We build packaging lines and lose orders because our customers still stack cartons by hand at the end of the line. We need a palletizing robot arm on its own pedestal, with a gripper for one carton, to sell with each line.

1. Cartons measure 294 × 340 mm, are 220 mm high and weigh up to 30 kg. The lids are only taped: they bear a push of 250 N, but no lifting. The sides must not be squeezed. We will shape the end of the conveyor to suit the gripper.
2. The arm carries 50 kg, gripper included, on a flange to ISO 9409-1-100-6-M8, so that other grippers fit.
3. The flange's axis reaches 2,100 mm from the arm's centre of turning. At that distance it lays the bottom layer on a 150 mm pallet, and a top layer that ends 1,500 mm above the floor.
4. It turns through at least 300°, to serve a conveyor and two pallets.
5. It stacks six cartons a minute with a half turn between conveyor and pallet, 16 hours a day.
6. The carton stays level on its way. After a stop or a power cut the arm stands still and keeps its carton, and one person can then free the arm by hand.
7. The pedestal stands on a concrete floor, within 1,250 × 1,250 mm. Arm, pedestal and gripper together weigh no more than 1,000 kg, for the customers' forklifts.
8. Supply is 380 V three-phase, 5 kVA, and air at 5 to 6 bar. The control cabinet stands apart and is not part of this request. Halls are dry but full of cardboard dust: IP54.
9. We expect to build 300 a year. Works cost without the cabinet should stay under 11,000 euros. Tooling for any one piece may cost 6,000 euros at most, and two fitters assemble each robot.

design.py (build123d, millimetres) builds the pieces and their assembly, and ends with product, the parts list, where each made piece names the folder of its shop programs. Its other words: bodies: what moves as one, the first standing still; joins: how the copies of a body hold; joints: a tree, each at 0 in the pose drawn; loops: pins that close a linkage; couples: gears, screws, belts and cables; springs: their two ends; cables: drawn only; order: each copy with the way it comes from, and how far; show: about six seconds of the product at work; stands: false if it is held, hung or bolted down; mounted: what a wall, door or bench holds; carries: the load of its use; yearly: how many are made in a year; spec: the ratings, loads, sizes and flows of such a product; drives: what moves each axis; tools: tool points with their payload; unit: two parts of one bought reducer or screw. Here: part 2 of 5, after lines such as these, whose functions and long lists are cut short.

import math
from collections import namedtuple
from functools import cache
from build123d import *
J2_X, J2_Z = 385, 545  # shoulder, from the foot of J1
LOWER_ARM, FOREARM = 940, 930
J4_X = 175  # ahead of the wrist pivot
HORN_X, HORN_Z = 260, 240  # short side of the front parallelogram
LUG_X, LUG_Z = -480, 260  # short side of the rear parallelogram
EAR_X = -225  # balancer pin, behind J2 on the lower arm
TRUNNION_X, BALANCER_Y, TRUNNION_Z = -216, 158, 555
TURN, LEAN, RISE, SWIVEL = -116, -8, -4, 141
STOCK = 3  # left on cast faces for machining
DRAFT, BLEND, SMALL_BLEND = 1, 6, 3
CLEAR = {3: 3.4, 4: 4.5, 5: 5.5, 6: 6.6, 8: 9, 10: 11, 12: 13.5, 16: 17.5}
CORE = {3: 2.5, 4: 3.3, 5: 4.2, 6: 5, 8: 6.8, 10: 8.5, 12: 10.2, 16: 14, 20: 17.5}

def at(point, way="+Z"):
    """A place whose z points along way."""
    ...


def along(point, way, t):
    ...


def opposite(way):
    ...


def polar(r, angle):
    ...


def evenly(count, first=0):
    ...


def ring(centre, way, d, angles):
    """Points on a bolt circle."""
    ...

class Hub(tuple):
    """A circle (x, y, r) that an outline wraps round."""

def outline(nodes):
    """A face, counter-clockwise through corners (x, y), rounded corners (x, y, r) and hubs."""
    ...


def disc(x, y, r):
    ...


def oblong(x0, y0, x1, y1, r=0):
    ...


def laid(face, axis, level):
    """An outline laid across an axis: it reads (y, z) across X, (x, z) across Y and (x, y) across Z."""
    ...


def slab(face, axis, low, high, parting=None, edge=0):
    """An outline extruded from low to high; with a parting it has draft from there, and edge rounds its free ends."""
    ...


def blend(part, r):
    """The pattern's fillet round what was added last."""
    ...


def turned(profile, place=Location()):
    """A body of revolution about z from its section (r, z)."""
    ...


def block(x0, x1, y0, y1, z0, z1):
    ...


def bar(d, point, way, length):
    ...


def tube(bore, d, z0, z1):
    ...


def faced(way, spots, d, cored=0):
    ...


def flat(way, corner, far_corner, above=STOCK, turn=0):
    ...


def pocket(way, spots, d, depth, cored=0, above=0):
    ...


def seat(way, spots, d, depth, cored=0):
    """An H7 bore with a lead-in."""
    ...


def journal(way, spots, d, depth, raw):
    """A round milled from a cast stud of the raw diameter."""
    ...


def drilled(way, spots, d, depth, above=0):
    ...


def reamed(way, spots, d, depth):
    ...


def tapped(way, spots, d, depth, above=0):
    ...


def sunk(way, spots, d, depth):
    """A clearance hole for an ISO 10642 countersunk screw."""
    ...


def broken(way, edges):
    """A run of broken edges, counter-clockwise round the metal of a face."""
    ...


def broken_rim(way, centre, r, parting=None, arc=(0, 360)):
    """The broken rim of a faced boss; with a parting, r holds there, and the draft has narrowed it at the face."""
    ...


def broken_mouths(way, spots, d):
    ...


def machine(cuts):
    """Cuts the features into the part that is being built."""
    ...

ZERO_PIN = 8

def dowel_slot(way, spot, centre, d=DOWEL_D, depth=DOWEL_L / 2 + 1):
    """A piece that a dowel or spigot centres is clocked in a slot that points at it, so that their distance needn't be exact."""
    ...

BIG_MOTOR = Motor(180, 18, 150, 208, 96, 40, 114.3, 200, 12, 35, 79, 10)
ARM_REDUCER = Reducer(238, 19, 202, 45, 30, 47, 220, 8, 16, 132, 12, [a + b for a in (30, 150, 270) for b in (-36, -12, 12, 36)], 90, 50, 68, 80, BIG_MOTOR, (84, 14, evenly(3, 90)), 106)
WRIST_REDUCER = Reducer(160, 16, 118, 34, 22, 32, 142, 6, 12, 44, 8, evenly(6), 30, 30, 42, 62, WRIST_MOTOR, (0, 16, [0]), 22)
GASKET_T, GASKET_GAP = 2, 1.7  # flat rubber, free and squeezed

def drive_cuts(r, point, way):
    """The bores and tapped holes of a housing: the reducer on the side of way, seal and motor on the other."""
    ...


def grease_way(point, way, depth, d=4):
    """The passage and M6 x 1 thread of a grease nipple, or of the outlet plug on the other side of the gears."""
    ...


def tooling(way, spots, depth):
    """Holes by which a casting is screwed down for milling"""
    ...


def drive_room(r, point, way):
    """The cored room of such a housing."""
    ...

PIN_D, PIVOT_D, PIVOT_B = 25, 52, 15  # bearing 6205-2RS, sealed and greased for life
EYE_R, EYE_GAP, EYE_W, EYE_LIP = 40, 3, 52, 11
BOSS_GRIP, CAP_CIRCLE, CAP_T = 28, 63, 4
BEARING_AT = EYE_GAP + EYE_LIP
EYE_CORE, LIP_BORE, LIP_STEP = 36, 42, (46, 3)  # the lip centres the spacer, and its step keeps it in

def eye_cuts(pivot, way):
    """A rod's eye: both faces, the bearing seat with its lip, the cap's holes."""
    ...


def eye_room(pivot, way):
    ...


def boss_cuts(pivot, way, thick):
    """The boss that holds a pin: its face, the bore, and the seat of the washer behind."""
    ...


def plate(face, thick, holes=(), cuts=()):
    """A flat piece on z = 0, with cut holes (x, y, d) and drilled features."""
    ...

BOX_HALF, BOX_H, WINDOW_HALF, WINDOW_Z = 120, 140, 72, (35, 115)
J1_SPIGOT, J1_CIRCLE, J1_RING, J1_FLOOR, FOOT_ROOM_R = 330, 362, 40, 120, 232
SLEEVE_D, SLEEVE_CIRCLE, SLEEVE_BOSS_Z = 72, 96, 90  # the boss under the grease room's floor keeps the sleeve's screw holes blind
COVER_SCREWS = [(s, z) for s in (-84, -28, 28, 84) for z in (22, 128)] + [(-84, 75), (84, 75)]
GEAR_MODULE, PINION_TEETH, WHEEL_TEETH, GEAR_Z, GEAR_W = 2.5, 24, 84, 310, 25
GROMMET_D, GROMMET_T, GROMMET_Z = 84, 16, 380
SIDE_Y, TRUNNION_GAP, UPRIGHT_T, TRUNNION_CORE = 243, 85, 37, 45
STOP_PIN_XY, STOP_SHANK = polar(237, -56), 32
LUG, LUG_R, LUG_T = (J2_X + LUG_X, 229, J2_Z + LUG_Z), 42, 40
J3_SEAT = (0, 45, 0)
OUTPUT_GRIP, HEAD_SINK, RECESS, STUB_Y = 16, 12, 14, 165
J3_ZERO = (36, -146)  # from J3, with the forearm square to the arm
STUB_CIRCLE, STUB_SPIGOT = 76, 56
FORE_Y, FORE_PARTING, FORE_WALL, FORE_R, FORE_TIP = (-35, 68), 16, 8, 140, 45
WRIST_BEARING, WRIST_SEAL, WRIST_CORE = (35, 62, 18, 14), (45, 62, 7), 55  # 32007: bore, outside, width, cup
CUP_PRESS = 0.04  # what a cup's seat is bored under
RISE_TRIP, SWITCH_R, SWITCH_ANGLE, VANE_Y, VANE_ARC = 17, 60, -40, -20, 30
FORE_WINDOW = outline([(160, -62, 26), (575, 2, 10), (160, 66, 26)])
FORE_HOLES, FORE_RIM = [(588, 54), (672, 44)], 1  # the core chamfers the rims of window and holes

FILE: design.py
FORE_TOP_HOLES = [(725, FORE_PARTING, 46.5), (824, FORE_PARTING, 43)]
FORE_GLAND, GLAND_SCREWS = (205, -1, 118), [(sx * 23, sy * 23, 0) for sx in (-1, 1) for sy in (-1, 1)]
GLAND_HOLES = tapped("+Z", [tuple(Vector(FORE_GLAND) + p) for p in GLAND_SCREWS], 4, 10)
FORE_NIPPLE = (0, FORE_PARTING, FORE_R)
FORE_CLAMP = (790, FORE_Y[0] - 6, 18)
FOREARM_CUTS = [
    pocket("+Y", [along(J3_SEAT, "+Y", STOCK)], 246, STOCK, ARM_REDUCER.spigot - 2 * STOCK, above=1),
    faced("-Y", [(0, FORE_Y[0], 0)], 244, 52),
    *drive_cuts(ARM_REDUCER, J3_SEAT, "+Y"),
    *[c for y, way in zip(FORE_Y, ("-Y", "+Y")) for c in (faced(way, [(FOREARM, y, 0)], 84), seat(way, [(FOREARM, y, 0)], WRIST_BEARING[1] - CUP_PRESS, 26, WRIST_CORE))],
    pocket("+Z", FORE_TOP_HOLES, 44, 16, above=4),
    broken_mouths("+Z", FORE_TOP_HOLES, 44),
    broken("+Z", (Pos(FORE_GLAND) * oblong(-31, -30, 31, 31, 2)).outer_wire().order_edges()),
    flat("+Z", (170, -45, FORE_GLAND[2]), (240, 40, FORE_GLAND[2])),
    seat("+Z", [FORE_GLAND], 44, 34),
    GLAND_HOLES,
    tapped("-Y", [FORE_CLAMP], 8, 18),
    reamed("+Y", [(J3_ZERO[0], FORE_Y[1], J3_ZERO[1])], ZERO_PIN, 14),
    *grease_way(FORE_NIPPLE, "+Z", 42),
]


@cache
def forearm_room():
    """The core of the box, with its windows, and the cored bores at both ends."""
    side = outline([(70, -124, 8), (260, -80, 600), (600, -43, 2500), (872, -34, 12), (872, 34, 12), (600, 43, 2500), (260, 80, 600), (70, 124, 8)])
    with BuildPart() as part:
        add(slab(side, "Y", FORE_Y[0] + FORE_WALL, FORE_Y[1] - FORE_WALL, edge=4))
        add(bar(2 * FORE_R - 6, (0, -50, 0), "+Y", 130), mode=Mode.SUBTRACT)
        add(slab(FORE_WINDOW, "Y", FORE_Y[0] - 8, FORE_Y[1] + 8))
        add([bar(d, (x, FORE_Y[0] - 8, 2), "+Y", FORE_Y[1] - FORE_Y[0] + 16) for x, d in FORE_HOLES])
        openings = [FORE_WINDOW, *[disc(x, 2, d / 2) for x, d in FORE_HOLES]]
        add([Solid.extrude_taper(laid(face, "Y", y - s * FORE_RIM), (0, s * FORE_RIM, 0), -45) for face in openings for y, s in zip(FORE_Y, (-1, 1))])
        add(bar(WRIST_CORE, (FOREARM, FORE_Y[0] - 10, 0), "+Y", FORE_Y[1] - FORE_Y[0] + 20))
        add(drive_room(ARM_REDUCER, J3_SEAT, "+Y"))
    return part.part


@cache
def forearm_shape():
    side = outline([Hub((0, 0, FORE_R)), (260, -89, 700), (600, -52, 2500), (850, -43, 800), Hub((FOREARM, 0, FORE_TIP)), (850, 43, 800), (600, 52, 2500), (260, 89, 700)])
    with BuildPart() as part:
        add(slab(side, "Y", *FORE_Y, FORE_PARTING, 6))
        add(slab(disc(0, 0, 119), "Y", FORE_Y[0] - STOCK, 0, 0))
        blend(part, SMALL_BLEND)
        add(slab(disc(FOREARM, 0, 38), "Y", FORE_Y[0] - STOCK, FORE_Y[1] + STOCK, FORE_PARTING))
        blend(part, SMALL_BLEND)
        add(slab(outline([(-60, 110, 5), (-150, 150, 10), (-172, 120, 10), (-128, 30, 5)]), "Y", -12, 44, FORE_PARTING, 3))  # rear lug
        blend(part, BLEND)
        add(slab(outline([(168, 100, 2), (242, 88, 2), (236, FORE_GLAND[2] + STOCK, 2), (174, FORE_GLAND[2] + STOCK, 2)]), "Y", -31, 30, FORE_PARTING))
        blend(part, BLEND)
        add(slab(outline([(8, -128), Hub((*J3_ZERO, 13)), (64, -120)]), "Y", FORE_PARTING, FORE_Y[1], FORE_PARTING, 2))  # zero mark
        add(slab(outline([(852, 38), (886, 38), (882, 55, 3), (856, 55, 3)]), "Y", -26, FORE_PARTING, FORE_PARTING, 2))  # pad near the tip
        add(slab(disc(FORE_CLAMP[0], FORE_CLAMP[2], 16), "Y", FORE_CLAMP[1], FORE_Y[0] + 4, FORE_Y[0] + 4))
        vane = outline([(*polar(r, SWITCH_ANGLE - RISE_TRIP - a), 3) for r, a in ((36, VANE_ARC + 12), (SWITCH_R + 12, VANE_ARC), (SWITCH_R + 12, 0), (36, 0))])
        add(Pos(FOREARM, 0, 0) * slab(vane, "Y", VANE_Y, FORE_PARTING, FORE_PARTING))
        add(slab(outline([(165, -112, 2), (250, -98, 2), (250, -84, 2), (165, -98, 2)]), "Y", -10, 58, FORE_PARTING))  # meets the buffer on the lower arm
        add(slab(disc(0, 0, 126), "Y", J3_SEAT[1] + STOCK, 80, 80), mode=Mode.SUBTRACT)
    return part.part


@cache
def forearm_casting():
    with BuildPart() as part:
        add(forearm_shape())
        add(forearm_room(), mode=Mode.SUBTRACT)
    return part.part


def make_forearm():
    with BuildPart() as part:
        add(forearm_casting())
        machine(FOREARM_CUTS)
    return part.part


# ---------------------------------------------------------------- triangle: origin in J3
WEB_Y, WEB_T, CHORD, BRACE = 226, 28, 30, 17
TRIANGLE_HUB_Y, TRIANGLE_HUB_R = (188, 250), 55
TRIANGLE_BEARING, TRIANGLE_SEAL, TRIANGLE_CIRCLE = (50, 80, 20, 15.5), (60, 80, 8), 94  # 32010
TRIANGLE_RIB, TRIANGLE_CORE = (217, 223), 73  # the cups lie back to back on this rib, which sets their load centres 42 apart
FRONT_BOSS, REAR_BOSS, BOSS_R, BOSS_T = (HORN_X, 201, HORN_Z), (LUG_X, 251, LUG_Z), 38, 42
TRIANGLE_CAP_HOLES = tapped("+Y", ring((0, TRIANGLE_HUB_Y[1], 0), "+Y", TRIANGLE_CIRCLE, evenly(6)), 5, 11)
TRIANGLE_CLAMP = (25, WEB_Y, 268)
TRIANGLE_CUTS = [
    faced("+Y", [(0, TRIANGLE_HUB_Y[1], 0)], 2 * TRIANGLE_HUB_R + 4),
    faced("-Y", [(0, TRIANGLE_HUB_Y[0], 0)], 2 * TRIANGLE_HUB_R + 4),
    *[seat(way, [(0, y, 0)], TRIANGLE_BEARING[1] - CUP_PRESS, abs(y - rib), TRIANGLE_CORE) for way, y, rib in zip(("-Y", "+Y"), TRIANGLE_HUB_Y, TRIANGLE_RIB)],
    TRIANGLE_CAP_HOLES,
    *boss_cuts(FRONT_BOSS, "-Y", BOSS_T),
    *boss_cuts(REAR_BOSS, "+Y", BOSS_T + 4),
    tapped("+Z", [TRIANGLE_CLAMP], 8, 14),
    *[broken_rim(way, (0, y, 0), TRIANGLE_HUB_R, WEB_Y) for way, y in zip(("-Y", "+Y"), TRIANGLE_HUB_Y)],
    *[broken_rim(way, boss, BOSS_R, WEB_Y) for way, boss in (("-Y", FRONT_BOSS), ("+Y", REAR_BOSS))],
]


def inset(corners, widths, r):
    """The opening of a triangle whose sides are bars: each side moves in by its width."""
    lines = []
    for k, a in enumerate(corners):
        way = (corners[(k + 1) % 3] - a).normalized()
        lines.append(Axis(a + Vector(-way.Y, way.X) * widths[k], way))
    return outline([(*tuple(lines[k - 1].intersect(lines[k]))[:2], r) for k in range(3)])


def openings(hub, front, rear):
    """The four openings between three chords and the braces that join their middles."""
    a, b, c, chord, brace = (hub + front) / 2, (front + rear) / 2, (rear + hub) / 2, CHORD / 2, BRACE / 2
    return [inset(*cell, 10) for cell in (((hub, a, c), (chord, brace, chord)), ((a, front, b), (chord, chord, brace)), ((c, b, rear), (brace, chord, chord)), ((a, b, c), (brace,) * 3))]


TRIANGLE_CORNERS = [Vector(0, 0), Vector(HORN_X, HORN_Z), Vector(LUG_X, LUG_Z)]
TRIANGLE_OPENINGS = openings(*TRIANGLE_CORNERS)


@cache
def triangle_shape():
    low, high = WEB_Y - WEB_T / 2, WEB_Y + WEB_T / 2
    with BuildPart() as part:
        add(slab(outline([Hub((p.X, p.Y, CHORD / 2 + 1)) for p in TRIANGLE_CORNERS]), "Y", low, high, WEB_Y))
        for opening in TRIANGLE_OPENINGS:
            add([slab(opening, "Y", WEB_Y, end, end) if end > WEB_Y else slab(opening, "Y", end, WEB_Y, end) for end in (low, high)], mode=Mode.SUBTRACT)
        fillet([e for e in part.edges() if abs(abs(e.position_at(0.3).Y - WEB_Y) - WEB_T / 2) < 1e-4], 4)
        add(slab(disc(0, 0, TRIANGLE_HUB_R), "Y", TRIANGLE_HUB_Y[0] - STOCK, TRIANGLE_HUB_Y[1] + STOCK, WEB_Y))
        blend(part, BLEND)
        add(slab(disc(HORN_X, HORN_Z, BOSS_R), "Y", FRONT_BOSS[1] - STOCK, FRONT_BOSS[1] + BOSS_T, WEB_Y, 3))
        blend(part, BLEND)
        add(slab(disc(LUG_X, LUG_Z, BOSS_R), "Y", REAR_BOSS[1] - BOSS_T - 4, REAR_BOSS[1] + STOCK, WEB_Y, 3))
        blend(part, BLEND)
        add(slab(oblong(5, 245, 45, TRIANGLE_CLAMP[2], 2), "Y", low + 2, high - 2, WEB_Y))
        blend(part, SMALL_BLEND)
    return part.part


def triangle_room():
    return bar(TRIANGLE_CORE, (0, TRIANGLE_HUB_Y[0] - 10, 0), "+Y", 82)


def make_triangle():
    with BuildPart() as part:
        add(triangle_shape())
        add(triangle_room(), mode=Mode.SUBTRACT)
        machine(TRIANGLE_CUTS)
    return part.part


# ---------------------------------------------------------------- levelling rods: origin in the first eye, x along the rod
HORN = (HORN_X, 127, HORN_Z)
FRONT_ROD_EYES = [((0, FRONT_BOSS[1], 0), "-Y"), ((FOREARM, HORN[1], 0), "+Y")]
REAR_ROD_EYES = [((0, LUG[1], 0), "+Y"), ((LOWER_ARM, REAR_BOSS[1], 0), "+Y")]
FRONT_ROD_Y, REAR_ROD_Y, ROD_W, ROD_H = 164, 269, 28, 42
NECK_ANGLE = 45  # where the bar's fillet runs into an eye's face, the rim stays whole this far each way


def eye_shape(pivot, way, parting):
    ends = sorted(along(pivot, way, t)[1] for t in (EYE_GAP - STOCK, EYE_GAP + EYE_W + STOCK))
    return slab(disc(pivot[0], pivot[2], EYE_R), "Y", *ends, parting)


def rod_shape(eyes, y):
    length, h = eyes[1][0][0], ROD_H / 2
    side = outline([(10, -28), (75, -h, 200), (length - 75, -h, 200), (length - 10, -28), (length - 10, 28), (length - 75, h, 200), (75, h, 200), (10, 28)])
    with BuildPart() as part:
        add(slab(side, "Y", y - ROD_W / 2, y + ROD_W / 2, y))
        fillet([e for e in part.edges() if abs(abs(e.position_at(0.3).Y - y) - ROD_W / 2) < 1e-4 and 15 < e.position_at(0.5).X < length - 15], 7)
        add([eye_shape(*eye, y) for eye in eyes])
        blend(part, BLEND)
    return part.part


def rod_cuts(eyes, y):
    cuts = [c for eye in eyes for c in eye_cuts(*eye)]
    for (pivot, way), neck in zip(eyes, (0, -180)):
        for side, centre in ((opposite(way), along(pivot, way, EYE_GAP)), (way, along(pivot, way, EYE_GAP + EYE_W))):
            gap = NECK_ANGLE if abs(centre[1] - y) < ROD_W / 2 + BLEND else 0
            cuts.append(broken_rim(side, centre, EYE_R, y, (neck + gap, neck + 360 - gap)))
    return cuts


def levelling_rod(eyes, y):
    with BuildPart() as part:
        add(rod_shape(eyes, y))
        add([eye_room(*eye) for eye in eyes], mode=Mode.SUBTRACT)
        machine(rod_cuts(eyes, y))
    return part.part


def make_front_rod():
    return levelling_rod(FRONT_ROD_EYES, FRONT_ROD_Y)


def make_rear_rod():
    return levelling_rod(REAR_ROD_EYES, REAR_ROD_Y)


# ---------------------------------------------------------------- wrist: origin in its pivot
WRIST_Y, YOKE_Y, WRIST_PARTING, WRIST_Z, WRIST_FRONT, WRIST_R = (-80, 112), (-42, 75), 100, -120, 274, 46
J4_SEAT = (J4_X, 0, -136)
J4_MOTOR_Z = J4_SEAT[2] + WRIST_REDUCER.motor_at
WRIST_SHAFT_CIRCLE, HORN_T = 64, 33
WRIST_SHAFT_HOLES = tapped("+Y", ring((0, WRIST_Y[1] - 6, 0), "+Y", WRIST_SHAFT_CIRCLE, evenly(6)), 6, 13)
MEDIA_BLOCK, MEDIA_SCREWS = (236, WRIST_Y[0], -76), [(-17, -16), (-17, 10)]
SOCKET_HOLES = tapped("-Y", [(MEDIA_BLOCK[0] + x, WRIST_Y[0], MEDIA_BLOCK[2] + z) for x, z in MEDIA_SCREWS], 5, 10)
J4_OUTLET = (WRIST_FRONT - 1, 0, -108), "+X"  # over the gears; the nipple is under them, in the tool flange
J4_MARK = (J4_X + 88, 0, -128)
J4_MARK_HOLES = tapped("+X", ring(J4_MARK, "+X", 12, evenly(2)), 4, 6)
SWITCH_XZ, SWITCH_GAP, SWITCH_L = polar(SWITCH_R, SWITCH_ANGLE), 2, 70  # its two nuts set it to this gap
WRIST_POCKETS = [
    outline([(258, 70, 5), (262, 190, 5), (222, 190, 5), (200, 22, 5)]),
    outline([(256, -96, 4), (258, 52, 4), (196, 0, 4)]),
    outline([(128, -104, 4), (246, -104, 4), (182, -10, 4)]),
    outline([(52, -58, 5), (108, -100, 5), (168, -8, 4), (60, -14, 5)]),
]
WRIST_TOOLING = [tooling("+Y", [(242, WRIST_Y[1] - 6, 172), (244, WRIST_Y[1] - 6, 20)], 28), tooling("+Z", [(250, 60, -71), (250, -52, -71), (88, 60, -70), (88, -32, -70)], 52)]
WRIST_CUTS = [
    *WRIST_TOOLING,
    faced("-Z", [J4_SEAT], 186, 108),
    pocket("+Z", [(J4_X, 0, J4_MOTOR_Z + STOCK)], 116, STOCK, WRIST_REDUCER.sleeve + 6, above=1),
    *drive_cuts(WRIST_REDUCER, J4_SEAT, "-Z"),
    pocket("+Y", [(0, WRIST_Y[1], 0)], 81, 6, 38, above=1),
    seat("+Y", [(0, WRIST_Y[1] - 6, 0)], WRIST_SEAL[0], WRIST_Y[1] - 6 - YOKE_Y[1] + 1, 38),
    seat("-Y", [(0, WRIST_Y[0], 0)], WRIST_SEAL[0], YOKE_Y[0] - WRIST_Y[0] + 1, 38),
    WRIST_SHAFT_HOLES,
    *boss_cuts(HORN, "+Y", HORN_T),
    SOCKET_HOLES,
    J4_MARK_HOLES,
    drilled("-Y", [(SWITCH_XZ[0], WRIST_Y[0], SWITCH_XZ[1])], 12.5, YOKE_Y[0] - WRIST_Y[0] + 1),
    *grease_way(*J4_OUTLET, 42),
]


@cache
def wrist_room():
    with BuildPart() as part:
        add(drive_room(WRIST_REDUCER, J4_SEAT, "-Z"))
        add(bar(38, (0, WRIST_Y[0] - 10, 0), "+Y", WRIST_Y[1] - WRIST_Y[0] + 20))
    return part.part


@cache
def wrist_shape():
    side = outline([Hub((0, 0, WRIST_R)), (108, WRIST_Z, 15), (WRIST_FRONT, WRIST_Z, 7), (WRIST_FRONT + 4, 30, 300), (290, 215, 60), Hub((HORN_X, HORN_Z, 37)), (212, 200, 60), (182, 8, 40), (70, 4, 40)])
    front = outline([(WRIST_Y[0], -130), (WRIST_Y[1], -130), (WRIST_Y[1], 0, 200), (120, 200, 200), (120, 290), (HORN[1] - HORN_T, 290), (HORN[1] - HORN_T, 200, 200), (84, 4, 30), (WRIST_Y[0], -58, 7)])
    cheek = outline([Hub((0, 0, WRIST_R)), (108, WRIST_Z + 4, 15), (160, WRIST_Z + 4, 7), (160, -62, 7), (70, 4, 40)])
    with BuildPart() as part:
        add(slab(side, "Y", WRIST_Y[0], 125, WRIST_PARTING, 3))
        add(slab(front, "X", 100, 300).fuse(block(-60, 100, YOKE_Y[1], WRIST_Y[1], -130, 60)), mode=Mode.INTERSECT)
        add(slab(cheek, "Y", WRIST_Y[0], YOKE_Y[0], YOKE_Y[0], 4))
        add(block(80, 130, YOKE_Y[0] - 5, YOKE_Y[1] + 5, WRIST_Z + 22, -70))
        add(slab(oblong(110, -62, WRIST_FRONT - 14, 76, 14), "Z", J4_MOTOR_Z + STOCK, 60), mode=Mode.SUBTRACT)
        add(bar(168, along(J4_SEAT, "-Z", STOCK), "+Z", 32))
        blend(part, SMALL_BLEND)
        add(block(0, WRIST_FRONT, WRIST_Y[0] - 10, WRIST_Y[0], J4_SEAT[2] - 10, 0), mode=Mode.SUBTRACT)
        add(block(J4_X + 70, J4_MARK[0], -13, 13, J4_SEAT[2], WRIST_Z + 6))
        add(slab(disc(HORN_X, HORN_Z, 35), "Y", 110, HORN[1] + STOCK, 110))
        for shape in WRIST_POCKETS:
            add(slab(shape, "Y", WRIST_Y[1] - 6, 130, 130), mode=Mode.SUBTRACT)
    return part.part


@cache
def wrist_casting():
    with BuildPart() as part:
        add(wrist_shape())
        add(wrist_room(), mode=Mode.SUBTRACT)
    return part.part


def make_wrist():
    with BuildPart() as part:
        add(wrist_casting())
        machine(WRIST_CUTS)
    return part.part


# ---------------------------------------------------------------- turned pieces: sections (r, z) about z
def turned_piece(profile, cuts=()):
    with BuildPart() as part:
        revolve(laid(outline(profile), "Y", 0), Axis.Z)
        machine(cuts)
    return part.part


def collar(bore, d, length, c=0.5):
    """The section of a ring with its edges broken."""
    i, o = bore / 2, d / 2
    return [(i + c, 0), (o - c, 0), (o, c), (o, length - c), (o - c, length), (i + c, length), (i, length - c), (i, c)]


def washer_section(d, thick, screw):
    """A retaining washer, countersunk for its screw."""
    rim, bore = 1.12 * screw + 0.1, CLEAR[screw] / 2
    return [(bore, 0), (d / 2 - 0.5, 0), (d / 2, 0.5), (d / 2, thick - 0.5), (d / 2 - 0.5, thick), (rim, thick), (bore, thick - rim + bore)]


def cap_section(d, thick, bore, spigot):
    """A cap whose spigot holds a bearing's outer ring."""
    r = bore / 2 - 0.025
    return [(0, 0), (r - 4, 0), (r - 4, -spigot), (r - 0.5, -spigot), (r, 0.5 - spigot), (r, 0), (d / 2, 0), (d / 2, thick - 1), (d / 2 - 1, thick), (0, thick)]


PIN_HEAD = BEARING_AT + 2 * PIVOT_B
PIN_R = PIN_D / 2 - 0.005
PIVOT_PIN = [(0, 1 - BOSS_GRIP), (PIN_R - 1, 1 - BOSS_GRIP), (PIN_R, 2 - BOSS_GRIP), (PIN_R, PIN_HEAD), (16, PIN_HEAD), (16, PIN_HEAD + 5), (15, PIN_HEAD + 6), (0, PIN_HEAD + 6)]
PIVOT_PIN_CUTS = [tapped("-Z", [(0, 0, 1 - BOSS_GRIP)], 10, 22)]
SPACER_I, SPACER_O, SPACER_RIM = PIN_D / 2 + 0.05, LIP_BORE / 2 - 0.3, LIP_STEP[0] / 2 - 0.3
PIVOT_SPACER = [
    (SPACER_I + 0.5, 0), (SPACER_O - 0.5, 0), (SPACER_O, 0.5), (SPACER_O, BEARING_AT - 2.5), (SPACER_RIM, BEARING_AT - 2.5), (SPACER_RIM, BEARING_AT - 1),
    (16, BEARING_AT - 1), (16, BEARING_AT), (SPACER_I + 0.8, BEARING_AT), (SPACER_I, BEARING_AT - 0.8), (SPACER_I, 0.5),
]
WASHER_T = 8
PIVOT_WASHER = washer_section(44, WASHER_T, 10)
PIVOT_CAP = cap_section(75, CAP_T, PIVOT_D, EYE_GAP + EYE_W - PIN_HEAD)
PIVOT_CAP_CUTS = [sunk("+Z", ring((0, 0, CAP_T), "+Z", CAP_CIRCLE, evenly(3, 90)), 4, CAP_T + 1)]

STUB_FLANGE = 12
STUB_SHOULDER = TRIANGLE_RIB[0] - TRIANGLE_BEARING[2] - STUB_Y
STUB_END, STUB_R = TRIANGLE_RIB[1] + TRIANGLE_BEARING[2] - 1 - STUB_Y, TRIANGLE_BEARING[0] / 2 - 0.005
STUB = [(0, -10), (STUB_SPIGOT / 2 - 1, -10), (STUB_SPIGOT / 2 - 0.02, -9), (STUB_SPIGOT / 2 - 0.02, 0), (48, 0), (48, STUB_FLANGE - 1), (47, STUB_FLANGE), (30, STUB_FLANGE), (30, STUB_SHOULDER - 1), (29.5, STUB_SHOULDER), (STUB_R, STUB_SHOULDER), (STUB_R, STUB_END - 1), (STUB_R - 1, STUB_END), (0, STUB_END)]
STUB_CUTS = [tapped("+Z", [(0, 0, STUB_END)], 12, 24), drilled("-Z", ring((0, 0, 0), "-Z", STUB_CIRCLE, evenly(8, 22.5)), CLEAR[8], STUB_FLANGE + 1)]
STUB_WASHER = washer_section(60, 9, 12)
# The end screw of each pair of tapered bearings clamps its cones solid on a spacer, ground to suit for 0.03 of preload
STUB_SPACER = collar(TRIANGLE_BEARING[0] + 0.1, 57, TRIANGLE_RIB[1] - TRIANGLE_RIB[0])
LID_T, LID_R = 8, TRIANGLE_BEARING[1] / 2 - 0.1
TRIANGLE_CAP = [(0, 4), (34, 4), (34, -2), (LID_R - 0.5, -2), (LID_R, -1.5), (LID_R, 0), (54, 0), (54, LID_T - 1), (53, LID_T), (0, LID_T)]
TRIANGLE_CAP_CUTS = [sunk("+Z", ring((0, 0, LID_T), "+Z", TRIANGLE_CIRCLE, evenly(6)), 5, LID_T + 1)]

# The wrist shaft and its sleeve lie along y, with z = y. Their shoulders run in the lip seals.
WRIST_RINGS = (FORE_Y[0] + 8, FORE_Y[1] - 8)
SHAFT_R, SEAL_R, SHAFT_END, SHAFT_FLANGE = WRIST_BEARING[0] / 2 - 0.005, WRIST_SEAL[0] / 2 - 0.01, -45, WRIST_Y[1] - 6
WRIST_SHAFT = [(0, SHAFT_END), (SHAFT_R - 1, SHAFT_END), (SHAFT_R, SHAFT_END + 1), (SHAFT_R, WRIST_RINGS[1]), (SEAL_R - 1, WRIST_RINGS[1]), (SEAL_R, WRIST_RINGS[1] + 1), (SEAL_R, SHAFT_FLANGE), (40, SHAFT_FLANGE), (40, SHAFT_FLANGE + 7), (39, SHAFT_FLANGE + 8), (0, SHAFT_FLANGE + 8)]
WRIST_SHAFT_CUTS = [tapped("-Z", [(0, 0, SHAFT_END)], 12, 24), sunk("+Z", ring((0, 0, SHAFT_FLANGE + 8), "+Z", WRIST_SHAFT_CIRCLE, evenly(6)), 6, 9)]
WRIST_SLEEVE = [
    (CLEAR[12] / 2, WRIST_Y[0] + 6.79), (13.54, WRIST_Y[0]), (SEAL_R - 1, WRIST_Y[0]), (SEAL_R, WRIST_Y[0] + 1), (SEAL_R, WRIST_RINGS[0] - 1), (SEAL_R - 1, WRIST_RINGS[0]),
    (SHAFT_R + 0.52, WRIST_RINGS[0]), (SHAFT_R + 0.02, WRIST_RINGS[0] - 0.5), (SHAFT_R + 0.02, SHAFT_END - 2), (CLEAR[12] / 2, SHAFT_END - 2),
]
SPACER_L, BELLY = WRIST_RINGS[1] - WRIST_RINGS[0] - 2 * WRIST_BEARING[2], WRIST_CORE / 2 - 1.2  # its belly holds it near the axis until the shaft comes
WRIST_SPACER = [(SHAFT_R + 1.5, 0), (20.5, 0), (20.5, 5), (BELLY, 10), (BELLY, SPACER_L - 10), (20.5, SPACER_L - 5), (20.5, SPACER_L), (SHAFT_R + 1.5, SPACER_L), (SHAFT_R + 0.1, SPACER_L - 2.5), (SHAFT_R + 0.1, 2.5)]

# Tool flange: ISO 9409-1-100-6-M8, with a recess of 63 H7 and a dowel of 8. Its origin is the reducer's output face.
TOOL_FLANGE_R, TOOL_FLANGE_H, TOOL_CIRCLE, TOOL_RECESS, TOOL_GRIP = 62.5, 37, 100, 63, 20
OUTPUT_R = WRIST_REDUCER.spigot / 2 - 2
TOOL_FLANGE = [
    (0, 0), (OUTPUT_R, 0), (OUTPUT_R, -2.5), (OUTPUT_R + 0.5, -3), (TOOL_FLANGE_R, -3), (TOOL_FLANGE_R, TOOL_FLANGE_H - 1), (TOOL_FLANGE_R - 1, TOOL_FLANGE_H),
    (TOOL_RECESS / 2 + 0.5, TOOL_FLANGE_H), (TOOL_RECESS / 2, TOOL_FLANGE_H - 0.5), (TOOL_RECESS / 2, TOOL_GRIP), (0, TOOL_GRIP),
]
TOOL_HOLES = tapped("+Z", ring((0, 0, TOOL_FLANGE_H), "+Z", TOOL_CIRCLE, evenly(6, 30)), 8, 16)
TOOL_BOLTS = drilled("+Z", ring((0, 0, TOOL_GRIP), "+Z", WRIST_REDUCER.out_circle, WRIST_REDUCER.out_angles), CLEAR[8], TOOL_GRIP + 1)
J4_DOWEL, J4_ZERO_PIN, J4_ZERO_Z = polar(WRIST_REDUCER.out_circle / 2, WRIST_REDUCER.dowel_angle), 4, 2.5
J4_NIPPLE = (0, TOOL_FLANGE_R, 7), "+Y"  # feeds the middle of the reducer's output
TOOL_FLANGE_CUTS = [
    TOOL_HOLES,
    TOOL_BOLTS,
    reamed("+Z", [(TOOL_CIRCLE / 2, 0, TOOL_FLANGE_H)], 8, 11),
    dowel_slot("-Z", (*J4_DOWEL, 0), (0, 0, 0), 6, 9),
    reamed("+X", [(TOOL_FLANGE_R, 0, J4_ZERO_Z)], J4_ZERO_PIN, 10),
    drilled("-Z", [(0, 0, 0)], 10, 10),
    *grease_way(*J4_NIPPLE, TOOL_FLANGE_R - 3, CORE[6]),
]
ADAPTER_T, RING_I, RING_R = 12, 28, TOOL_RECESS / 2  # the ring is tight in the adapter plate, and centres it in the flange's recess
CENTRING_RING = [(RING_I, 0), (RING_R - 0.5, 0), (RING_R + 0.025, 0.5), (RING_R + 0.025, ADAPTER_T - 2), (RING_R - 0.02, ADAPTER_T - 1), (RING_R - 0.02, ADAPTER_T + 5), (RING_R - 1, ADAPTER_T + 6), (RING_I, ADAPTER_T + 6)]

SLEEVE_L = GROMMET_Z - GROMMET_T - 5 - (J1_FLOOR - 8)  # keeps J1's grease from the cables
CABLE_SLEEVE = [(33, 0), (55.5, 0), (55.97, 0.5), (55.97, 8), (SLEEVE_D / 2, 8), (SLEEVE_D / 2, SLEEVE_L - 1), (SLEEVE_D / 2 - 1, SLEEVE_L), (33, SLEEVE_L), (32, SLEEVE_L - 1), (32, 1)]
CABLE_SLEEVE_CUTS = [sunk("+Z", ring((0, 0, 8), "+Z", SLEEVE_CIRCLE, evenly(4, 45)), 6, 9)]
SLEEVE_GASKET = disc(0, 0, 55.5), GASKET_T, [(*polar(SLEEVE_CIRCLE / 2, a), CLEAR[6]) for a in evenly(4, 45)] + [(0, 0, 64)]
# The stop pin meets its lug 0.8 degrees past each end of J1's range, and bears the drive's 17 kN without a set.
# In a crash it folds under its collar at 34 to 40 kN, which gives the lug's root 125 MPa; it is then knocked out and renewed.
STOP_D, STOP_L, STOP_COLLAR, STOP_R = 23, 80, 20, STOP_SHANK / 2 + 0.025
STOP_PIN = [(0, -45), (STOP_R - 1, -45), (STOP_R, -43), (STOP_R, 0), (26.5, 0), (26.5, STOP_COLLAR - 2), (24.5, STOP_COLLAR), (15, STOP_COLLAR), (STOP_D / 2 + 1, STOP_COLLAR + 1.5), (STOP_D / 2, STOP_COLLAR + 4), (STOP_D / 2, STOP_L - 1), (STOP_D / 2 - 1, STOP_L), (0, STOP_L)]


def make_pivot_pin():
    return turned_piece(PIVOT_PIN, PIVOT_PIN_CUTS)


def make_pivot_spacer():
    return turned_piece(PIVOT_SPACER)

def make_pivot_washer():
    return turned_piece(PIVOT_WASHER)


def make_pivot_cap():
    return turned_piece(PIVOT_CAP, PIVOT_CAP_CUTS)


def make_stub():
    return turned_piece(STUB, STUB_CUTS)


def make_stub_washer():
    return turned_piece(STUB_WASHER)


def make_stub_spacer():
    return turned_piece(STUB_SPACER)


def make_wrist_spacer():
    return turned_piece(WRIST_SPACER)


def make_centring_ring():
    return turned_piece(CENTRING_RING)


def make_triangle_cap():
    return turned_piece(TRIANGLE_CAP, TRIANGLE_CAP_CUTS)


def make_wrist_shaft():
    return turned_piece(WRIST_SHAFT, WRIST_SHAFT_CUTS)


def make_wrist_sleeve():
    return turned_piece(WRIST_SLEEVE)


def make_tool_flange():
    return turned_piece(TOOL_FLANGE, TOOL_FLANGE_CUTS)


def make_cable_sleeve():
    return turned_piece(CABLE_SLEEVE, CABLE_SLEEVE_CUTS)


def make_sleeve_gasket():
    return plate(*SLEEVE_GASKET)


def make_stop_pin():
    return turned_piece(STOP_PIN)


# ---------------------------------------------------------------- J1's first gear stage
BACKLASH, INPUT_D, INPUT_CIRCLE = 0.1, 110, 95
PINION_W, PINION_L, PINION_BORE, KEYWAY = 33, 74, BIG_MOTOR.shaft + 0.02, 20.8
WHEEL_SEAT, WHEEL_RECESS = INPUT_D + 0.02, 3
PINION_R, WHEEL_R = (GEAR_MODULE * (z / 2 + 1) for z in (PINION_TEETH, WHEEL_TEETH))
PINION = [(18, 0), (PINION_R, 0), (PINION_R, PINION_W), (25, PINION_W), (25, PINION_L - 1), (24, PINION_L), (18, PINION_L), (PINION_BORE / 2, PINION_L - 0.5), (PINION_BORE / 2, 0.5)]
CENTRE_GEAR = [(40, WHEEL_RECESS), (WHEEL_SEAT / 2, WHEEL_RECESS), (WHEEL_SEAT / 2, 0.5), (INPUT_D / 2 + 0.5, 0), (WHEEL_R, 0), (WHEEL_R, GEAR_W), (88, GEAR_W), (82, 15), (40, 15)]
CENTRE_GEAR_CUTS = [drilled("+Z", ring((0, 0, 15), "+Z", INPUT_CIRCLE, evenly(8)), CLEAR[6], 13)]


def toothed(teeth):
    """An involute spur gear's outline, 20 degrees, with a tooth on x."""
    pitch = GEAR_MODULE * teeth / 2
    base, root, tip = pitch * math.cos(math.radians(20)), pitch - 1.25 * GEAR_MODULE, pitch + GEAR_MODULE + 0.5
    involute = lambda r: math.tan(math.acos(base / r)) - math.acos(base / r)
    half = lambda r: math.degrees((math.pi * GEAR_MODULE / 2 - BACKLASH) / (2 * pitch) + involute(pitch) - involute(max(r, base)))
    radii = [root + (tip - root) * k / 5 for k in range(6)]
    edges = []
    for a in evenly(teeth):
        up, down = [polar(r, a - half(r)) for r in radii], [polar(r, a + half(r)) for r in radii[::-1]]
        edges += [Edge.make_spline([Vector(p) for p in up]), Edge.make_line(up[-1], down[0]), Edge.make_spline([Vector(p) for p in down])]
        edges.append(Edge.make_line(down[-1], polar(root, a + 360 / teeth - half(root))))
    return Face(Wire(edges))


def make_pinion():
    with BuildPart() as part:
        add(turned(PINION))
        add(slab(toothed(PINION_TEETH), "Z", -1, PINION_L + 1), mode=Mode.INTERSECT)
        add(block(0, KEYWAY, -BIG_MOTOR.key / 2, BIG_MOTOR.key / 2, 0, PINION_L), mode=Mode.SUBTRACT)  # DIN 6885, 10 x 8
    return part.part


def make_centre_gear():
    with BuildPart() as part:
        add(turned_piece(CENTRE_GEAR, CENTRE_GEAR_CUTS))
        add(slab(toothed(WHEEL_TEETH), "Z", -1, GEAR_W + 1), mode=Mode.INTERSECT)
    return part.part


# ---------------------------------------------------------------- spring balancer: origin between the trunnions, x toward the arm
BARREL_R, BARREL_BORE, BARREL_X, BARREL_FLANGE, BARREL_CIRCLE, COVER_T = 79, 73, (-296, 250), 89, 168, 20
BORE_DEPTH, PILOT = 528, 5  # bored H8 in one chucking with its flange; the cover's pilot centres the rod's bush on it
# Two nested springs of 11.7 and 6.6 N/mm pull with 1.9 kN when the arm stands upright, and with 6.7 kN on a lever of 212 when it lies level
# Their wire is Si-Cr steel, and they are ground at the ends, shot-peened and preset: from upright to 60 degrees their shear swings from 180 to 460 MPa
SPRING_D, SPRING_WIRE, SPRING_COILS, SPRING_FREE = 137, 13, 13, 590
INNER_D, INNER_WIRE, INNER_COILS, INNER_FREE = 107, 10, 17, 620  # of the other hand, so that the coils can't catch; both are drawn as tubes
LINER_D, LINER_WALL, LINER_L, GUIDE_D, GUIDE_BORE, GUIDE_L, GUIDE_FLANGE = 145, 2.5, BORE_DEPTH - PILOT, 84, 70, 185, 4  # plastic outside and inside the springs; the cover's pilot holds the liner on the bore's shoulder
ROD_BAR, ROD_D, ROD_L, ROD_SUNK, EYE_SHANK = 25, 24.94, 566, 9, 72  # ground, and 25 f7 over its chrome
BUSH, WIPER, GLAND_D, GLAND_IN, GLAND_OUT, BUSH_SEAT = (25, 32, 40), (25, 35, 7), 45, 20, 51, 59
BARREL_END = 9.2  # the wall round the core's hole, which a plug closes against fingers
EAR_AT = (J2_X + EAR_X * math.cos(math.radians(LEAN)) - TRUNNION_X, J2_Z - EAR_X * math.sin(math.radians(LEAN)) - TRUNNION_Z)
EAR_REACH, BARREL_TILT = math.hypot(*EAR_AT), math.degrees(math.atan2(EAR_AT[1], EAR_AT[0]))
ROD_TAIL = EAR_REACH - EYE_SHANK - ROD_L
SPRING_SEAT = ROD_TAIL + ROD_SUNK
COVER_SEAT = BARREL_X[1] - PILOT
SPRING_FITTED = COVER_SEAT - SPRING_SEAT
TRUNNION_RING = TRUNNION_GAP + UPRIGHT_T - (EYE_GAP + EYE_W - PIN_HEAD) - PIVOT_B
TRUNNION_END = TRUNNION_RING + PIVOT_B - 0.5
BARREL_HOLES = tapped("+X", ring((BARREL_X[1], 0, 0), "+X", BARREL_CIRCLE, evenly(8, 22.5)), 8, 18)
BARREL_TURNED = [faced("+X", [(BARREL_X[1], 0, 0)], 2 * BARREL_FLANGE + 20), seat("+X", [(BARREL_X[1], 0, 0)], 2 * BARREL_BORE, BORE_DEPTH, 2 * (BARREL_BORE - STOCK))]
BARREL_CUTS = [
    BARREL_HOLES,
    *[
        c
        for way in ("+Y", "-Y")
        for c in (
            faced(way, [along((0, 0, 0), way, TRUNNION_END)], 44),
            journal(way, [along((0, 0, 0), way, TRUNNION_END)], PIN_D + 0.01, TRUNNION_END - TRUNNION_RING, 34),  # k5
        )
    ],
]
OCTAGON = outline([(*polar(BARREL_FLANGE / math.cos(math.pi / 8), a), 20) for a in evenly(8, 22.5)])
COVER_PLATE_T = COVER_T + PILOT
BALANCER_COVER_CUTS = [
    journal("-Z", [(0, 0, 0)], 2 * BARREL_BORE - 0.06, PILOT, 2 * BARREL_FLANGE + 16),  # f7
    seat("-Z", [(0, 0, 0)], GLAND_D, COVER_PLATE_T + 0.5, GLAND_D - 2 * STOCK),
    sunk("+Z", ring((0, 0, COVER_PLATE_T), "+Z", BARREL_CIRCLE, evenly(8, 22.5)), 8, COVER_PLATE_T + 1),
]
BALANCER_ROD = [(0, 0), (11.6, 0), (ROD_D / 2, 3), (ROD_D / 2, ROD_L - 3), (11.6, ROD_L), (0, ROD_L)]
BALANCER_ROD_CUTS = [tapped("-Z", [(0, 0, 0)], 16, 28), tapped("+Z", [(0, 0, ROD_L)], 16, 28), drilled("+X", [(ROD_BAR / 2, 0, 55)], 8, ROD_BAR + 1)]  # a tommy bar holds it for tightening
PLATE_R, PLATE_BACK, PLATE_WEB, PLATE_BORE = LINER_D / 2 - LINER_WALL - 0.3, 22, 17, ROD_BAR / 2 + 0.02
SPRING_PLATE = [
    (13, -PLATE_BACK), (PLATE_R - 2, -PLATE_BACK), (PLATE_R, 3 - PLATE_BACK), (PLATE_R, -3), (PLATE_R - 1, 0), (INNER_D / 2 + 0.2, 0), (INNER_D / 2 + 0.2, -GUIDE_FLANGE), (PLATE_BORE + 0.5, -GUIDE_FLANGE),
    (PLATE_BORE, -GUIDE_FLANGE - 0.5), (PLATE_BORE, -ROD_SUNK), (CLEAR[16] / 2, -ROD_SUNK), (CLEAR[16] / 2, -PLATE_WEB), (13, -PLATE_WEB),
]
SPRING_PLATE_CUTS = [drilled("-Z", ring((0, 0, -PLATE_BACK), "-Z", 52, evenly(4)), 10, PLATE_BACK)]  # the air passes here
SPRING_GUIDE = [(GUIDE_BORE / 2, -GUIDE_FLANGE), (INNER_D / 2, -GUIDE_FLANGE), (INNER_D / 2, 0), (GUIDE_D / 2, 0), (GUIDE_D / 2, GUIDE_L - 12), (GUIDE_D / 2 - 3, GUIDE_L), (GUIDE_BORE / 2, GUIDE_L)]
BUSH_AT, WIPER_AT, GLAND_R = BUSH_SEAT - GLAND_IN, GLAND_OUT - WIPER[2], GLAND_D / 2 + 0.025
ROD_GLAND = [
    (BUSH[1] / 2 + 0.8, -GLAND_IN), (GUIDE_D / 2 - 3, -GLAND_IN), (GUIDE_D / 2, 8 - GLAND_IN), (GUIDE_D / 2, 0), (GLAND_R, 0), (GLAND_R, COVER_PLATE_T - 1), (GLAND_R - 0.3, COVER_PLATE_T), (GLAND_R - 0.3, GLAND_OUT - 1), (GLAND_R - 1.3, GLAND_OUT),
    (WIPER[1] / 2 + 0.5, GLAND_OUT), (WIPER[1] / 2, GLAND_OUT - 0.5), (WIPER[1] / 2, WIPER_AT), (13, WIPER_AT), (13, BUSH_AT), (BUSH[1] / 2, BUSH_AT), (BUSH[1] / 2, 0.8 - GLAND_IN),
]
EYE_PIVOT = ((0, EYE_GAP + EYE_W / 2, 0), "-Y")
BALANCER_EYE_CUTS = [*eye_cuts(*EYE_PIVOT), faced("-X", [(-EYE_SHANK, 0, 0)], 56), tapped("-X", [(-EYE_SHANK, 0, 0)], 16, 26)]


@cache
def barrel_shape():
    x0, x1 = BARREL_X
    with BuildPart() as part:
        add(turned([(0, x0), (BARREL_R, x0 + 3, 14), (BARREL_R, -50), (BARREL_R + 3, -44), (BARREL_R + 3, 44), (BARREL_R, 50), (BARREL_R, 150), (BARREL_R + 3, 156), (BARREL_R + 3, x1), (0, x1)], at((0, 0, 0), "+X")))
        add(slab(OCTAGON, "X", x1 - 30, x1 + STOCK))
        blend(part, BLEND)
        add(slab(disc(0, 0, 18.5), "Y", -TRUNNION_END - STOCK, TRUNNION_END + STOCK, 0))
        blend(part, BLEND)
    return part.part


def barrel_room():
    x0, x1 = BARREL_X
    return turned([(0, x0 - 10), (20, x0 - 10), (20, x0 + 10), (BARREL_BORE - STOCK, x0 + 12, 5), (BARREL_BORE - STOCK, x1 + 10), (0, x1 + 10)], at((0, 0, 0), "+X"))


def make_barrel():
    with BuildPart() as part:
        add(barrel_shape())
        add(barrel_room(), mode=Mode.SUBTRACT)
        machine(BARREL_TURNED + BARREL_CUTS)
    return part.part


def make_balancer_cover():
    return plate(OCTAGON, COVER_PLATE_T, cuts=BALANCER_COVER_CUTS)


def make_balancer_rod():
    return turned_piece(BALANCER_ROD, BALANCER_ROD_CUTS)


def make_rod_gland():
    return turned_piece(ROD_GLAND)


def make_barrel_liner():
    return turned_piece(tube(LINER_D - 2 * LINER_WALL, LINER_D, 0, LINER_L))


def make_spring_guide():
    return turned_piece(SPRING_GUIDE)


def make_spring_plate():
    return turned_piece(SPRING_PLATE, SPRING_PLATE_CUTS)


def make_balancer_spring():
    return turned_piece(tube(SPRING_D - 2 * SPRING_WIRE, SPRING_D, 0, SPRING_FITTED))


def make_inner_spring():
    return turned_piece(tube(INNER_D - 2 * INNER_WIRE, INNER_D, 0, SPRING_FITTED))


def balancer_eye_shape():
    with BuildPart() as part:
        add(eye_shape(*EYE_PIVOT, 0))
        add(slab(oblong(-EYE_SHANK - STOCK, -19, -20, 19, 3), "Y", -19, 19, 0, 2))
        blend(part, BLEND)
    return part.part


def make_balancer_eye():
    with BuildPart() as part:
        add(balancer_eye_shape())
        add(eye_room(*EYE_PIVOT), mode=Mode.SUBTRACT)
        machine(BALANCER_EYE_CUTS)
    return part.part


# ---------------------------------------------------------------- covers of the base, and the board behind one
BOX_COVER, BOX_COVER_Z, SHEET = oblong(-94, -62, 94, 62, 5), 75, 4
GASKET_FACE = BOX_COVER.cut(oblong(-WINDOW_HALF, -41, WINDOW_HALF, 41, 6)).face()
BOX_COVER_HOLES = [(s, z - BOX_COVER_Z, CLEAR[5]) for s, z in COVER_SCREWS]
BOARD, BOARD_T, STANDOFF_L = (130, 70), 1.6, 10  # encoder battery and brake switches; it comes out with its cover
BOARD_HOLES = [(sx * (BOARD[0] / 2 - 5), sy * (BOARD[1] / 2 - 5)) for sx in (-1, 0, 1) for sy in (-1, 1)]
BRAKE_CHANNELS, BOARD_INLET, BOARD_CELL, BOARD_BACKUP = (-34, -16, 2, 20), -54, 42, 57
POWER_ROW, SIGNAL_ROW, BUTTON_ROW, INLET_ROWS = 17, -9, -19, (8, -7)
HOLDER_PEGS = [(BOARD_CELL + s * 6, s * 23.24, 2.64) for s in (-1, 1)]  # Keystone 2460
BRAKE_PLUGS = [(x, POWER_ROW, 12) for x in BRAKE_CHANNELS]
BUTTON_PLUGS = [(x - 4.75, BUTTON_ROW, 7) for x in BRAKE_CHANNELS]
BOARD_PLUGS = [(BOARD_INLET, y, 11) for y in INLET_ROWS] + [(x + 2, SIGNAL_ROW, 7) for x in BRAKE_CHANNELS] + [(BOARD_BACKUP, BUTTON_ROW, 7)]
BUTTONS, BUTTON_L, PANEL_HOLE = (-45, -15, 15, 45), 30, 16.3  # they release the brakes by hand
BUTTON_HOLES = BOX_COVER_HOLES + [(s, 0, PANEL_HOLE) for s in BUTTONS]
RECEPTACLES, AIR_INLET = (-42, 10), 54  # Han 10B cut-outs, 35 x 65 with M4 on 32 x 83
RECEPTACLE_SCREWS = [(sx * 16, sy * 41.5) for sx in (-1, 1) for sy in (-1, 1)]
CONNECTOR_PLATE_CUTS = [tapped("+Z", [(s + x, y, SHEET) for s in RECEPTACLES for x, y in RECEPTACLE_SCREWS], 4, SHEET + 2)]
CONNECTOR_PLATE = BOX_COVER.cut(*[oblong(s - 17.5, -32.5, s + 17.5, 32.5, 2) for s in RECEPTACLES]).face()
CONNECTOR_HOLES = BOX_COVER_HOLES + [(AIR_INLET, 0, PANEL_HOLE)]
BOARD_COVER_CUTS = [drilled("+Z", [(*p, SHEET) for p in BOARD_HOLES], 4.2, SHEET + 1)]


def make_cover_gasket():
    return plate(GASKET_FACE, GASKET_T, BOX_COVER_HOLES)


def make_box_cover():
    return plate(BOX_COVER, SHEET, BUTTON_HOLES)


def make_board_cover():
    return plate(BOX_COVER, SHEET, BOX_COVER_HOLES, BOARD_COVER_CUTS)


def make_connector_plate():
    return plate(CONNECTOR_PLATE, SHEET, CONNECTOR_HOLES, CONNECTOR_PLATE_CUTS)


def make_service_board():
    return plate(oblong(-BOARD[0] / 2, -BOARD[1] / 2, BOARD[0] / 2, BOARD[1] / 2), BOARD_T, [(*p, 3.2) for p in BOARD_HOLES] + HOLDER_PEGS)


# ---------------------------------------------------------------- fittings of the wrist
MEDIA_T, MEDIA_PORTS = 20, [(10, z) for z in (-28, -2, 24)]  # signal, a blind spare, air
MEDIA_FACE = oblong(-27, -38, 27, 40, 4)
MEDIA_CUTS = [
    tapped("+Z", [(*p, MEDIA_T) for p in MEDIA_PORTS], 10, 9),
    drilled("+Z", [(*p, MEDIA_T) for p in MEDIA_SCREWS], CLEAR[5], MEDIA_T + 1),
    drilled("-X", [(-27, MEDIA_PORTS[2][1], 10)], 5, 36),
    tapped("-X", [(-27, MEDIA_PORTS[2][1], 10)], 10, 9),
    drilled("-X", [(-27, MEDIA_PORTS[0][1], 9)], 6.5, 36),
]
MARK_END = J4_SEAT[2] - WRIST_REDUCER.flange - J4_MARK[2]  # it ends with the reducer's case; at zero, the pin in the tool flange lies under its tick
MARK_FACE = oblong(-12, MARK_END, 12, 7, 4)
MARK_T, MARK_HOLES, MARK_TICK = 2, [(s, 0, CLEAR[4]) for s in (-6, 6)], ((0, MARK_END + 1), (0, -8))


def make_media_block():
    return plate(MEDIA_FACE, MEDIA_T, cuts=MEDIA_CUTS)


def make_zero_mark():
    with BuildPart() as part:
        add(plate(MARK_FACE, MARK_T, MARK_HOLES))
        add(block(-0.1, 0.1, MARK_TICK[0][1], MARK_TICK[1][1], MARK_T - 0.3, MARK_T), mode=Mode.SUBTRACT)
    return part.part


# ---------------------------------------------------------------- gripper: origin in J4 at the height of the wrist pivot, x along the beams
PROFILE, SLOT, SLOT_LIP, SLOT_DEPTH, PROFILE_BORE = 30, 8.2, 2.2, 9, 6.8  # 30 x 30 profile, slot 8
BEAM_TOP = J4_SEAT[2] - WRIST_REDUCER.face - TOOL_FLANGE_H
BEAM_BOTTOM, BEAM_X, BEAM_Y, BAR_X, BAR_L = BEAM_TOP - PROFILE, (-253, 312), 110, 100, 264
BEAM_L = BEAM_X[1] - BEAM_X[0]
BRACKET, LONG_BRACKET, BRACKET_T = 30, 60, 4
PLATE_T, SIDE_X, SIDE_BOTTOM = 8, (-258, -112), -305
SIDE_IN = BEAM_Y - PROFILE / 2 - PLATE_T
CYLINDER_Z, CYLINDER_FACE, STROKE, CYLINDER_PITCH = -282, -122, 275, 32.5  # ISO 15552, bore 32
STRIPPER_X, STRIPPER_T, STRIPPER_BOTTOM = -76, 6, -540
RAIL_X, RAIL_H, RAIL_GRIP, CARRIAGE_X, CARRIAGE_H = (-68, 312), 15.5, 7, (-39, 12), 28  # EGH20SA, two carriages on each rail
RAIL_SCREWS = [RAIL_X[0] + 10 + 60 * k for k in range(7)]
CARRIAGE_HOLES = [(0, s * 16, -CARRIAGE_H) for s in (-1, 1)]
CARRIAGE_TOP = BEAM_BOTTOM - CARRIAGE_H
FORK_TOP, FORK_X, FORK_T, FORK_BOTTOM, FORK_HALF, GUSSET_Y = CARRIAGE_TOP - PLATE_T, -58, 12, -470, 120, 80
FORK_BACK, HANGERS, GUSSET_HANGER = FORK_X + FORK_T, (-62, -30, 30, 62), 11
TINES, TINE_T, TINE_TOP, TINE_TIP, TINE_SCREWS, GUSSET_SCREWS = (-108, 0, 108), 12, -608, -310, (-342, -452), (-340, -440)
TINE_BACK, TIE_Z, TIE_T = FORK_BACK + 22, -578, 6
PRESS_X, PRESS_Y, PRESS_Z, PRESS_T, PRESS_RODS = -206, SIDE_IN - 15, -382, 4, (-19, 19)
PRESS_STROKE, PRESS_LIFT = 60, 50  # the plate meets the carton with 10 of the stroke to spare
PRESS_SCREWS = [(PRESS_X + s, SIDE_BOTTOM + z) for s, z in ((0, 16), (0, 56))]
PRESS_FACE, PRESS_HOLES, PAD_T = oblong(PRESS_X - 104, -110, PRESS_X + 100, 110, 8), [(PRESS_X + x, s * PRESS_Y) for s in (-1, 1) for x in (-30, 30)], 2
PRESS_PAD = PRESS_FACE, PAD_T, [(*p, 13) for p in PRESS_HOLES]  # rubber, so that the carton can't slide out in a swing
CARTON = (294, 340, PRESS_Z - PRESS_T - PAD_T - TINE_TOP)
SIDE_SCREWS, CROSS_SCREWS = (-246, -150), (CYLINDER_Z - 12, CYLINDER_Z + 14)
ADAPTER_SCREWS = [(sx * BAR_X, sy * 55) for sx in (-1, 1) for sy in (-1, 1)]
VALVE_X, VALVE_SCREWS, VALVE_PLATE_SCREWS = (-316, -252), [(-294, s) for s in (-45, 45)], [(x, s * BEAM_Y) for x in (-238, -205) for s in (-1, 1)]


def profile_face():
    h = PROFILE / 2
    slot = outline([(h + 1, SLOT / 2), (h - SLOT_LIP, SLOT / 2), (h - SLOT_LIP, 8.2), (h - 4.8, 8.2), (h - SLOT_DEPTH, 4), (h - SLOT_DEPTH, -4), (h - 4.8, -8.2), (h - SLOT_LIP, -8.2), (h - SLOT_LIP, -SLOT / 2), (h + 1, -SLOT / 2)])
    return oblong(-h, -h, h, h, 2).cut(disc(0, 0, PROFILE_BORE / 2), *[Rot(0, 0, a) * slot for a in evenly(4)]).face()


def make_beam():
    return plate(profile_face(), BEAM_L)


def make_cross_bar():
    return plate(profile_face(), BAR_L)


# Each plate: outline, thickness, laser-cut holes (x, y, d), drilled features. Upright plates keep the gripper's z as their y.
PLATES = {
    "Adapter plate": (
        oblong(-BAR_X - 15, -78, BAR_X + 15, 78, 8), ADAPTER_T, [(0, 0, TOOL_RECESS - 2 * STOCK)],
        [
            seat("+Z", [(0, 0, ADAPTER_T)], TOOL_RECESS, ADAPTER_T + 0.5, TOOL_RECESS - 2 * STOCK),
            drilled("+Z", ring((0, 0, ADAPTER_T), "+Z", TOOL_CIRCLE, evenly(6, 30)), CLEAR[8], ADAPTER_T + 1),
            drilled("+Z", [(*p, ADAPTER_T) for p in ADAPTER_SCREWS], CLEAR[6], ADAPTER_T + 1),
            reamed("+Z", [(TOOL_CIRCLE / 2, 0, ADAPTER_T)], 8, ADAPTER_T + 1),
        ],
    ),
    "Side plate": (
        oblong(SIDE_X[0], SIDE_BOTTOM, SIDE_X[1], BEAM_TOP - 3, 2), PLATE_T, [(-146, -274, 34)],
        [
            drilled("+Z", [(x, BEAM_TOP - PROFILE / 2, PLATE_T) for x in SIDE_SCREWS], CLEAR[6], PLATE_T + 1),
            drilled("+Z", [(*p, PLATE_T) for p in PRESS_SCREWS + [(CYLINDER_FACE + 5, z) for z in CROSS_SCREWS]], CLEAR[5], PLATE_T + 1),
        ],
    ),
    "Cylinder plate": (
        oblong(-SIDE_IN, SIDE_BOTTOM - 2, SIDE_IN, CYLINDER_Z + 28), 10, [(0, CYLINDER_Z, 30.4)],
        [
            drilled("+Z", ring((0, CYLINDER_Z, 10), "+Z", CYLINDER_PITCH * math.sqrt(2), evenly(4, 45)), CLEAR[6], 11),
            *[tapped(way, [along((0, z, 5), way, SIDE_IN) for z in CROSS_SCREWS], 5, 12) for way in ("+X", "-X")],
        ],
    ),
    "Stripper plate": (
        oblong(-138, STRIPPER_BOTTOM, 138, BEAM_BOTTOM, 4), STRIPPER_T,
        [(0, CYLINDER_Z + 2, 34)] + [(y, z, 40) for z in (-330, -430) for y in (-95, 0, 95)] + [(y, z, 40) for z in (-380, -480) for y in (-48, 48)],
        [tapped("+Z", [(s * BEAM_Y, BEAM_BOTTOM - LONG_BRACKET / 2, STRIPPER_T) for s in (-1, 1)], 6, STRIPPER_T + 2)],
    ),
    "Carriage plate": (
        oblong(FORK_X, -133, 26, 133, 3), PLATE_T, [(-24, 0, 40)],
        [
            drilled("+Z", [(x, s * BEAM_Y + b, PLATE_T) for s in (-1, 1) for x in CARRIAGE_X for _, b, _ in CARRIAGE_HOLES], CLEAR[5], PLATE_T + 1),
            drilled("+Z", [(FORK_X + FORK_T / 2, y, PLATE_T) for y in HANGERS] + [(GUSSET_HANGER, s * GUSSET_Y, PLATE_T) for s in (-1, 1)], CLEAR[6], PLATE_T + 1),
        ],
    ),
    "Fork plate": (
        oblong(-FORK_HALF, FORK_BOTTOM, FORK_HALF, FORK_TOP), FORK_T, [(0, CYLINDER_Z, 11)] + [(y, z, 44) for y in (-40, 40) for z in (-345, -420)],
        [
            drilled("+Z", [(y, z, FORK_T) for y in TINES for z in TINE_SCREWS] + [(s * GUSSET_Y, z, FORK_T) for s in (-1, 1) for z in GUSSET_SCREWS], CLEAR[6], FORK_T + 1),
            tapped("+Y", [(y, FORK_TOP, FORK_T / 2) for y in HANGERS], 6, 19),
        ],
    ),
    "Fork gusset": (
        outline([(FORK_BACK, -490), (FORK_BACK + 12, -490, 4), (22, FORK_TOP - 16, 4), (22, FORK_TOP), (FORK_BACK, FORK_TOP)]), FORK_T, [(-18, -304, 36), (-24, -378, 22)],
        [tapped("-X", [(FORK_BACK, z, FORK_T / 2) for z in GUSSET_SCREWS], 6, 15), tapped("+Y", [(GUSSET_HANGER, FORK_TOP, FORK_T / 2)], 6, 19)],
    ),
    "Tine": (
        outline([(TINE_TIP, TINE_TOP - 12), (TINE_BACK, TINE_TOP - 19, 5), (TINE_BACK, -322, 3), (FORK_BACK, -322), (FORK_BACK, TINE_TOP, 6), (TINE_TIP + 20, TINE_TOP), (TINE_TIP, TINE_TOP - 6)]), TINE_T, [],
        [tapped("-X", [(FORK_BACK, z, TINE_T / 2) for z in TINE_SCREWS], 6, 15), tapped("+X", [(TINE_BACK, TIE_Z, TINE_T / 2)], 6, 12)],
    ),
    "Tine bar": (oblong(-FORK_HALF, TIE_Z - 10, FORK_HALF, TIE_Z + 10, 3), TIE_T, [(y, TIE_Z, CLEAR[6]) for y in TINES], []),
    "Hold-down plate": (PRESS_FACE, PRESS_T, [], [sunk("-Z", [(*p, 0) for p in PRESS_HOLES], 5, PRESS_T + 1)]),
    "Valve plate": (
        outline([(-335, -60, 6), (-262, -60, 6), (-252, -124, 4), (-190, -124, 4), (-190, 124, 4), (-252, 124, 4), (-262, 60, 6), (-335, 60, 6)]), BRACKET_T, [(*p, CLEAR[6]) for p in VALVE_PLATE_SCREWS],
        [tapped("+Z", [(*p, BRACKET_T) for p in VALVE_SCREWS], 4, BRACKET_T + 2)],
    ),
}


def make_adapter_plate():
    return plate(*PLATES["Adapter plate"])


def make_side_plate():
    return plate(*PLATES["Side plate"])


def make_cylinder_plate():
    return plate(*PLATES["Cylinder plate"])
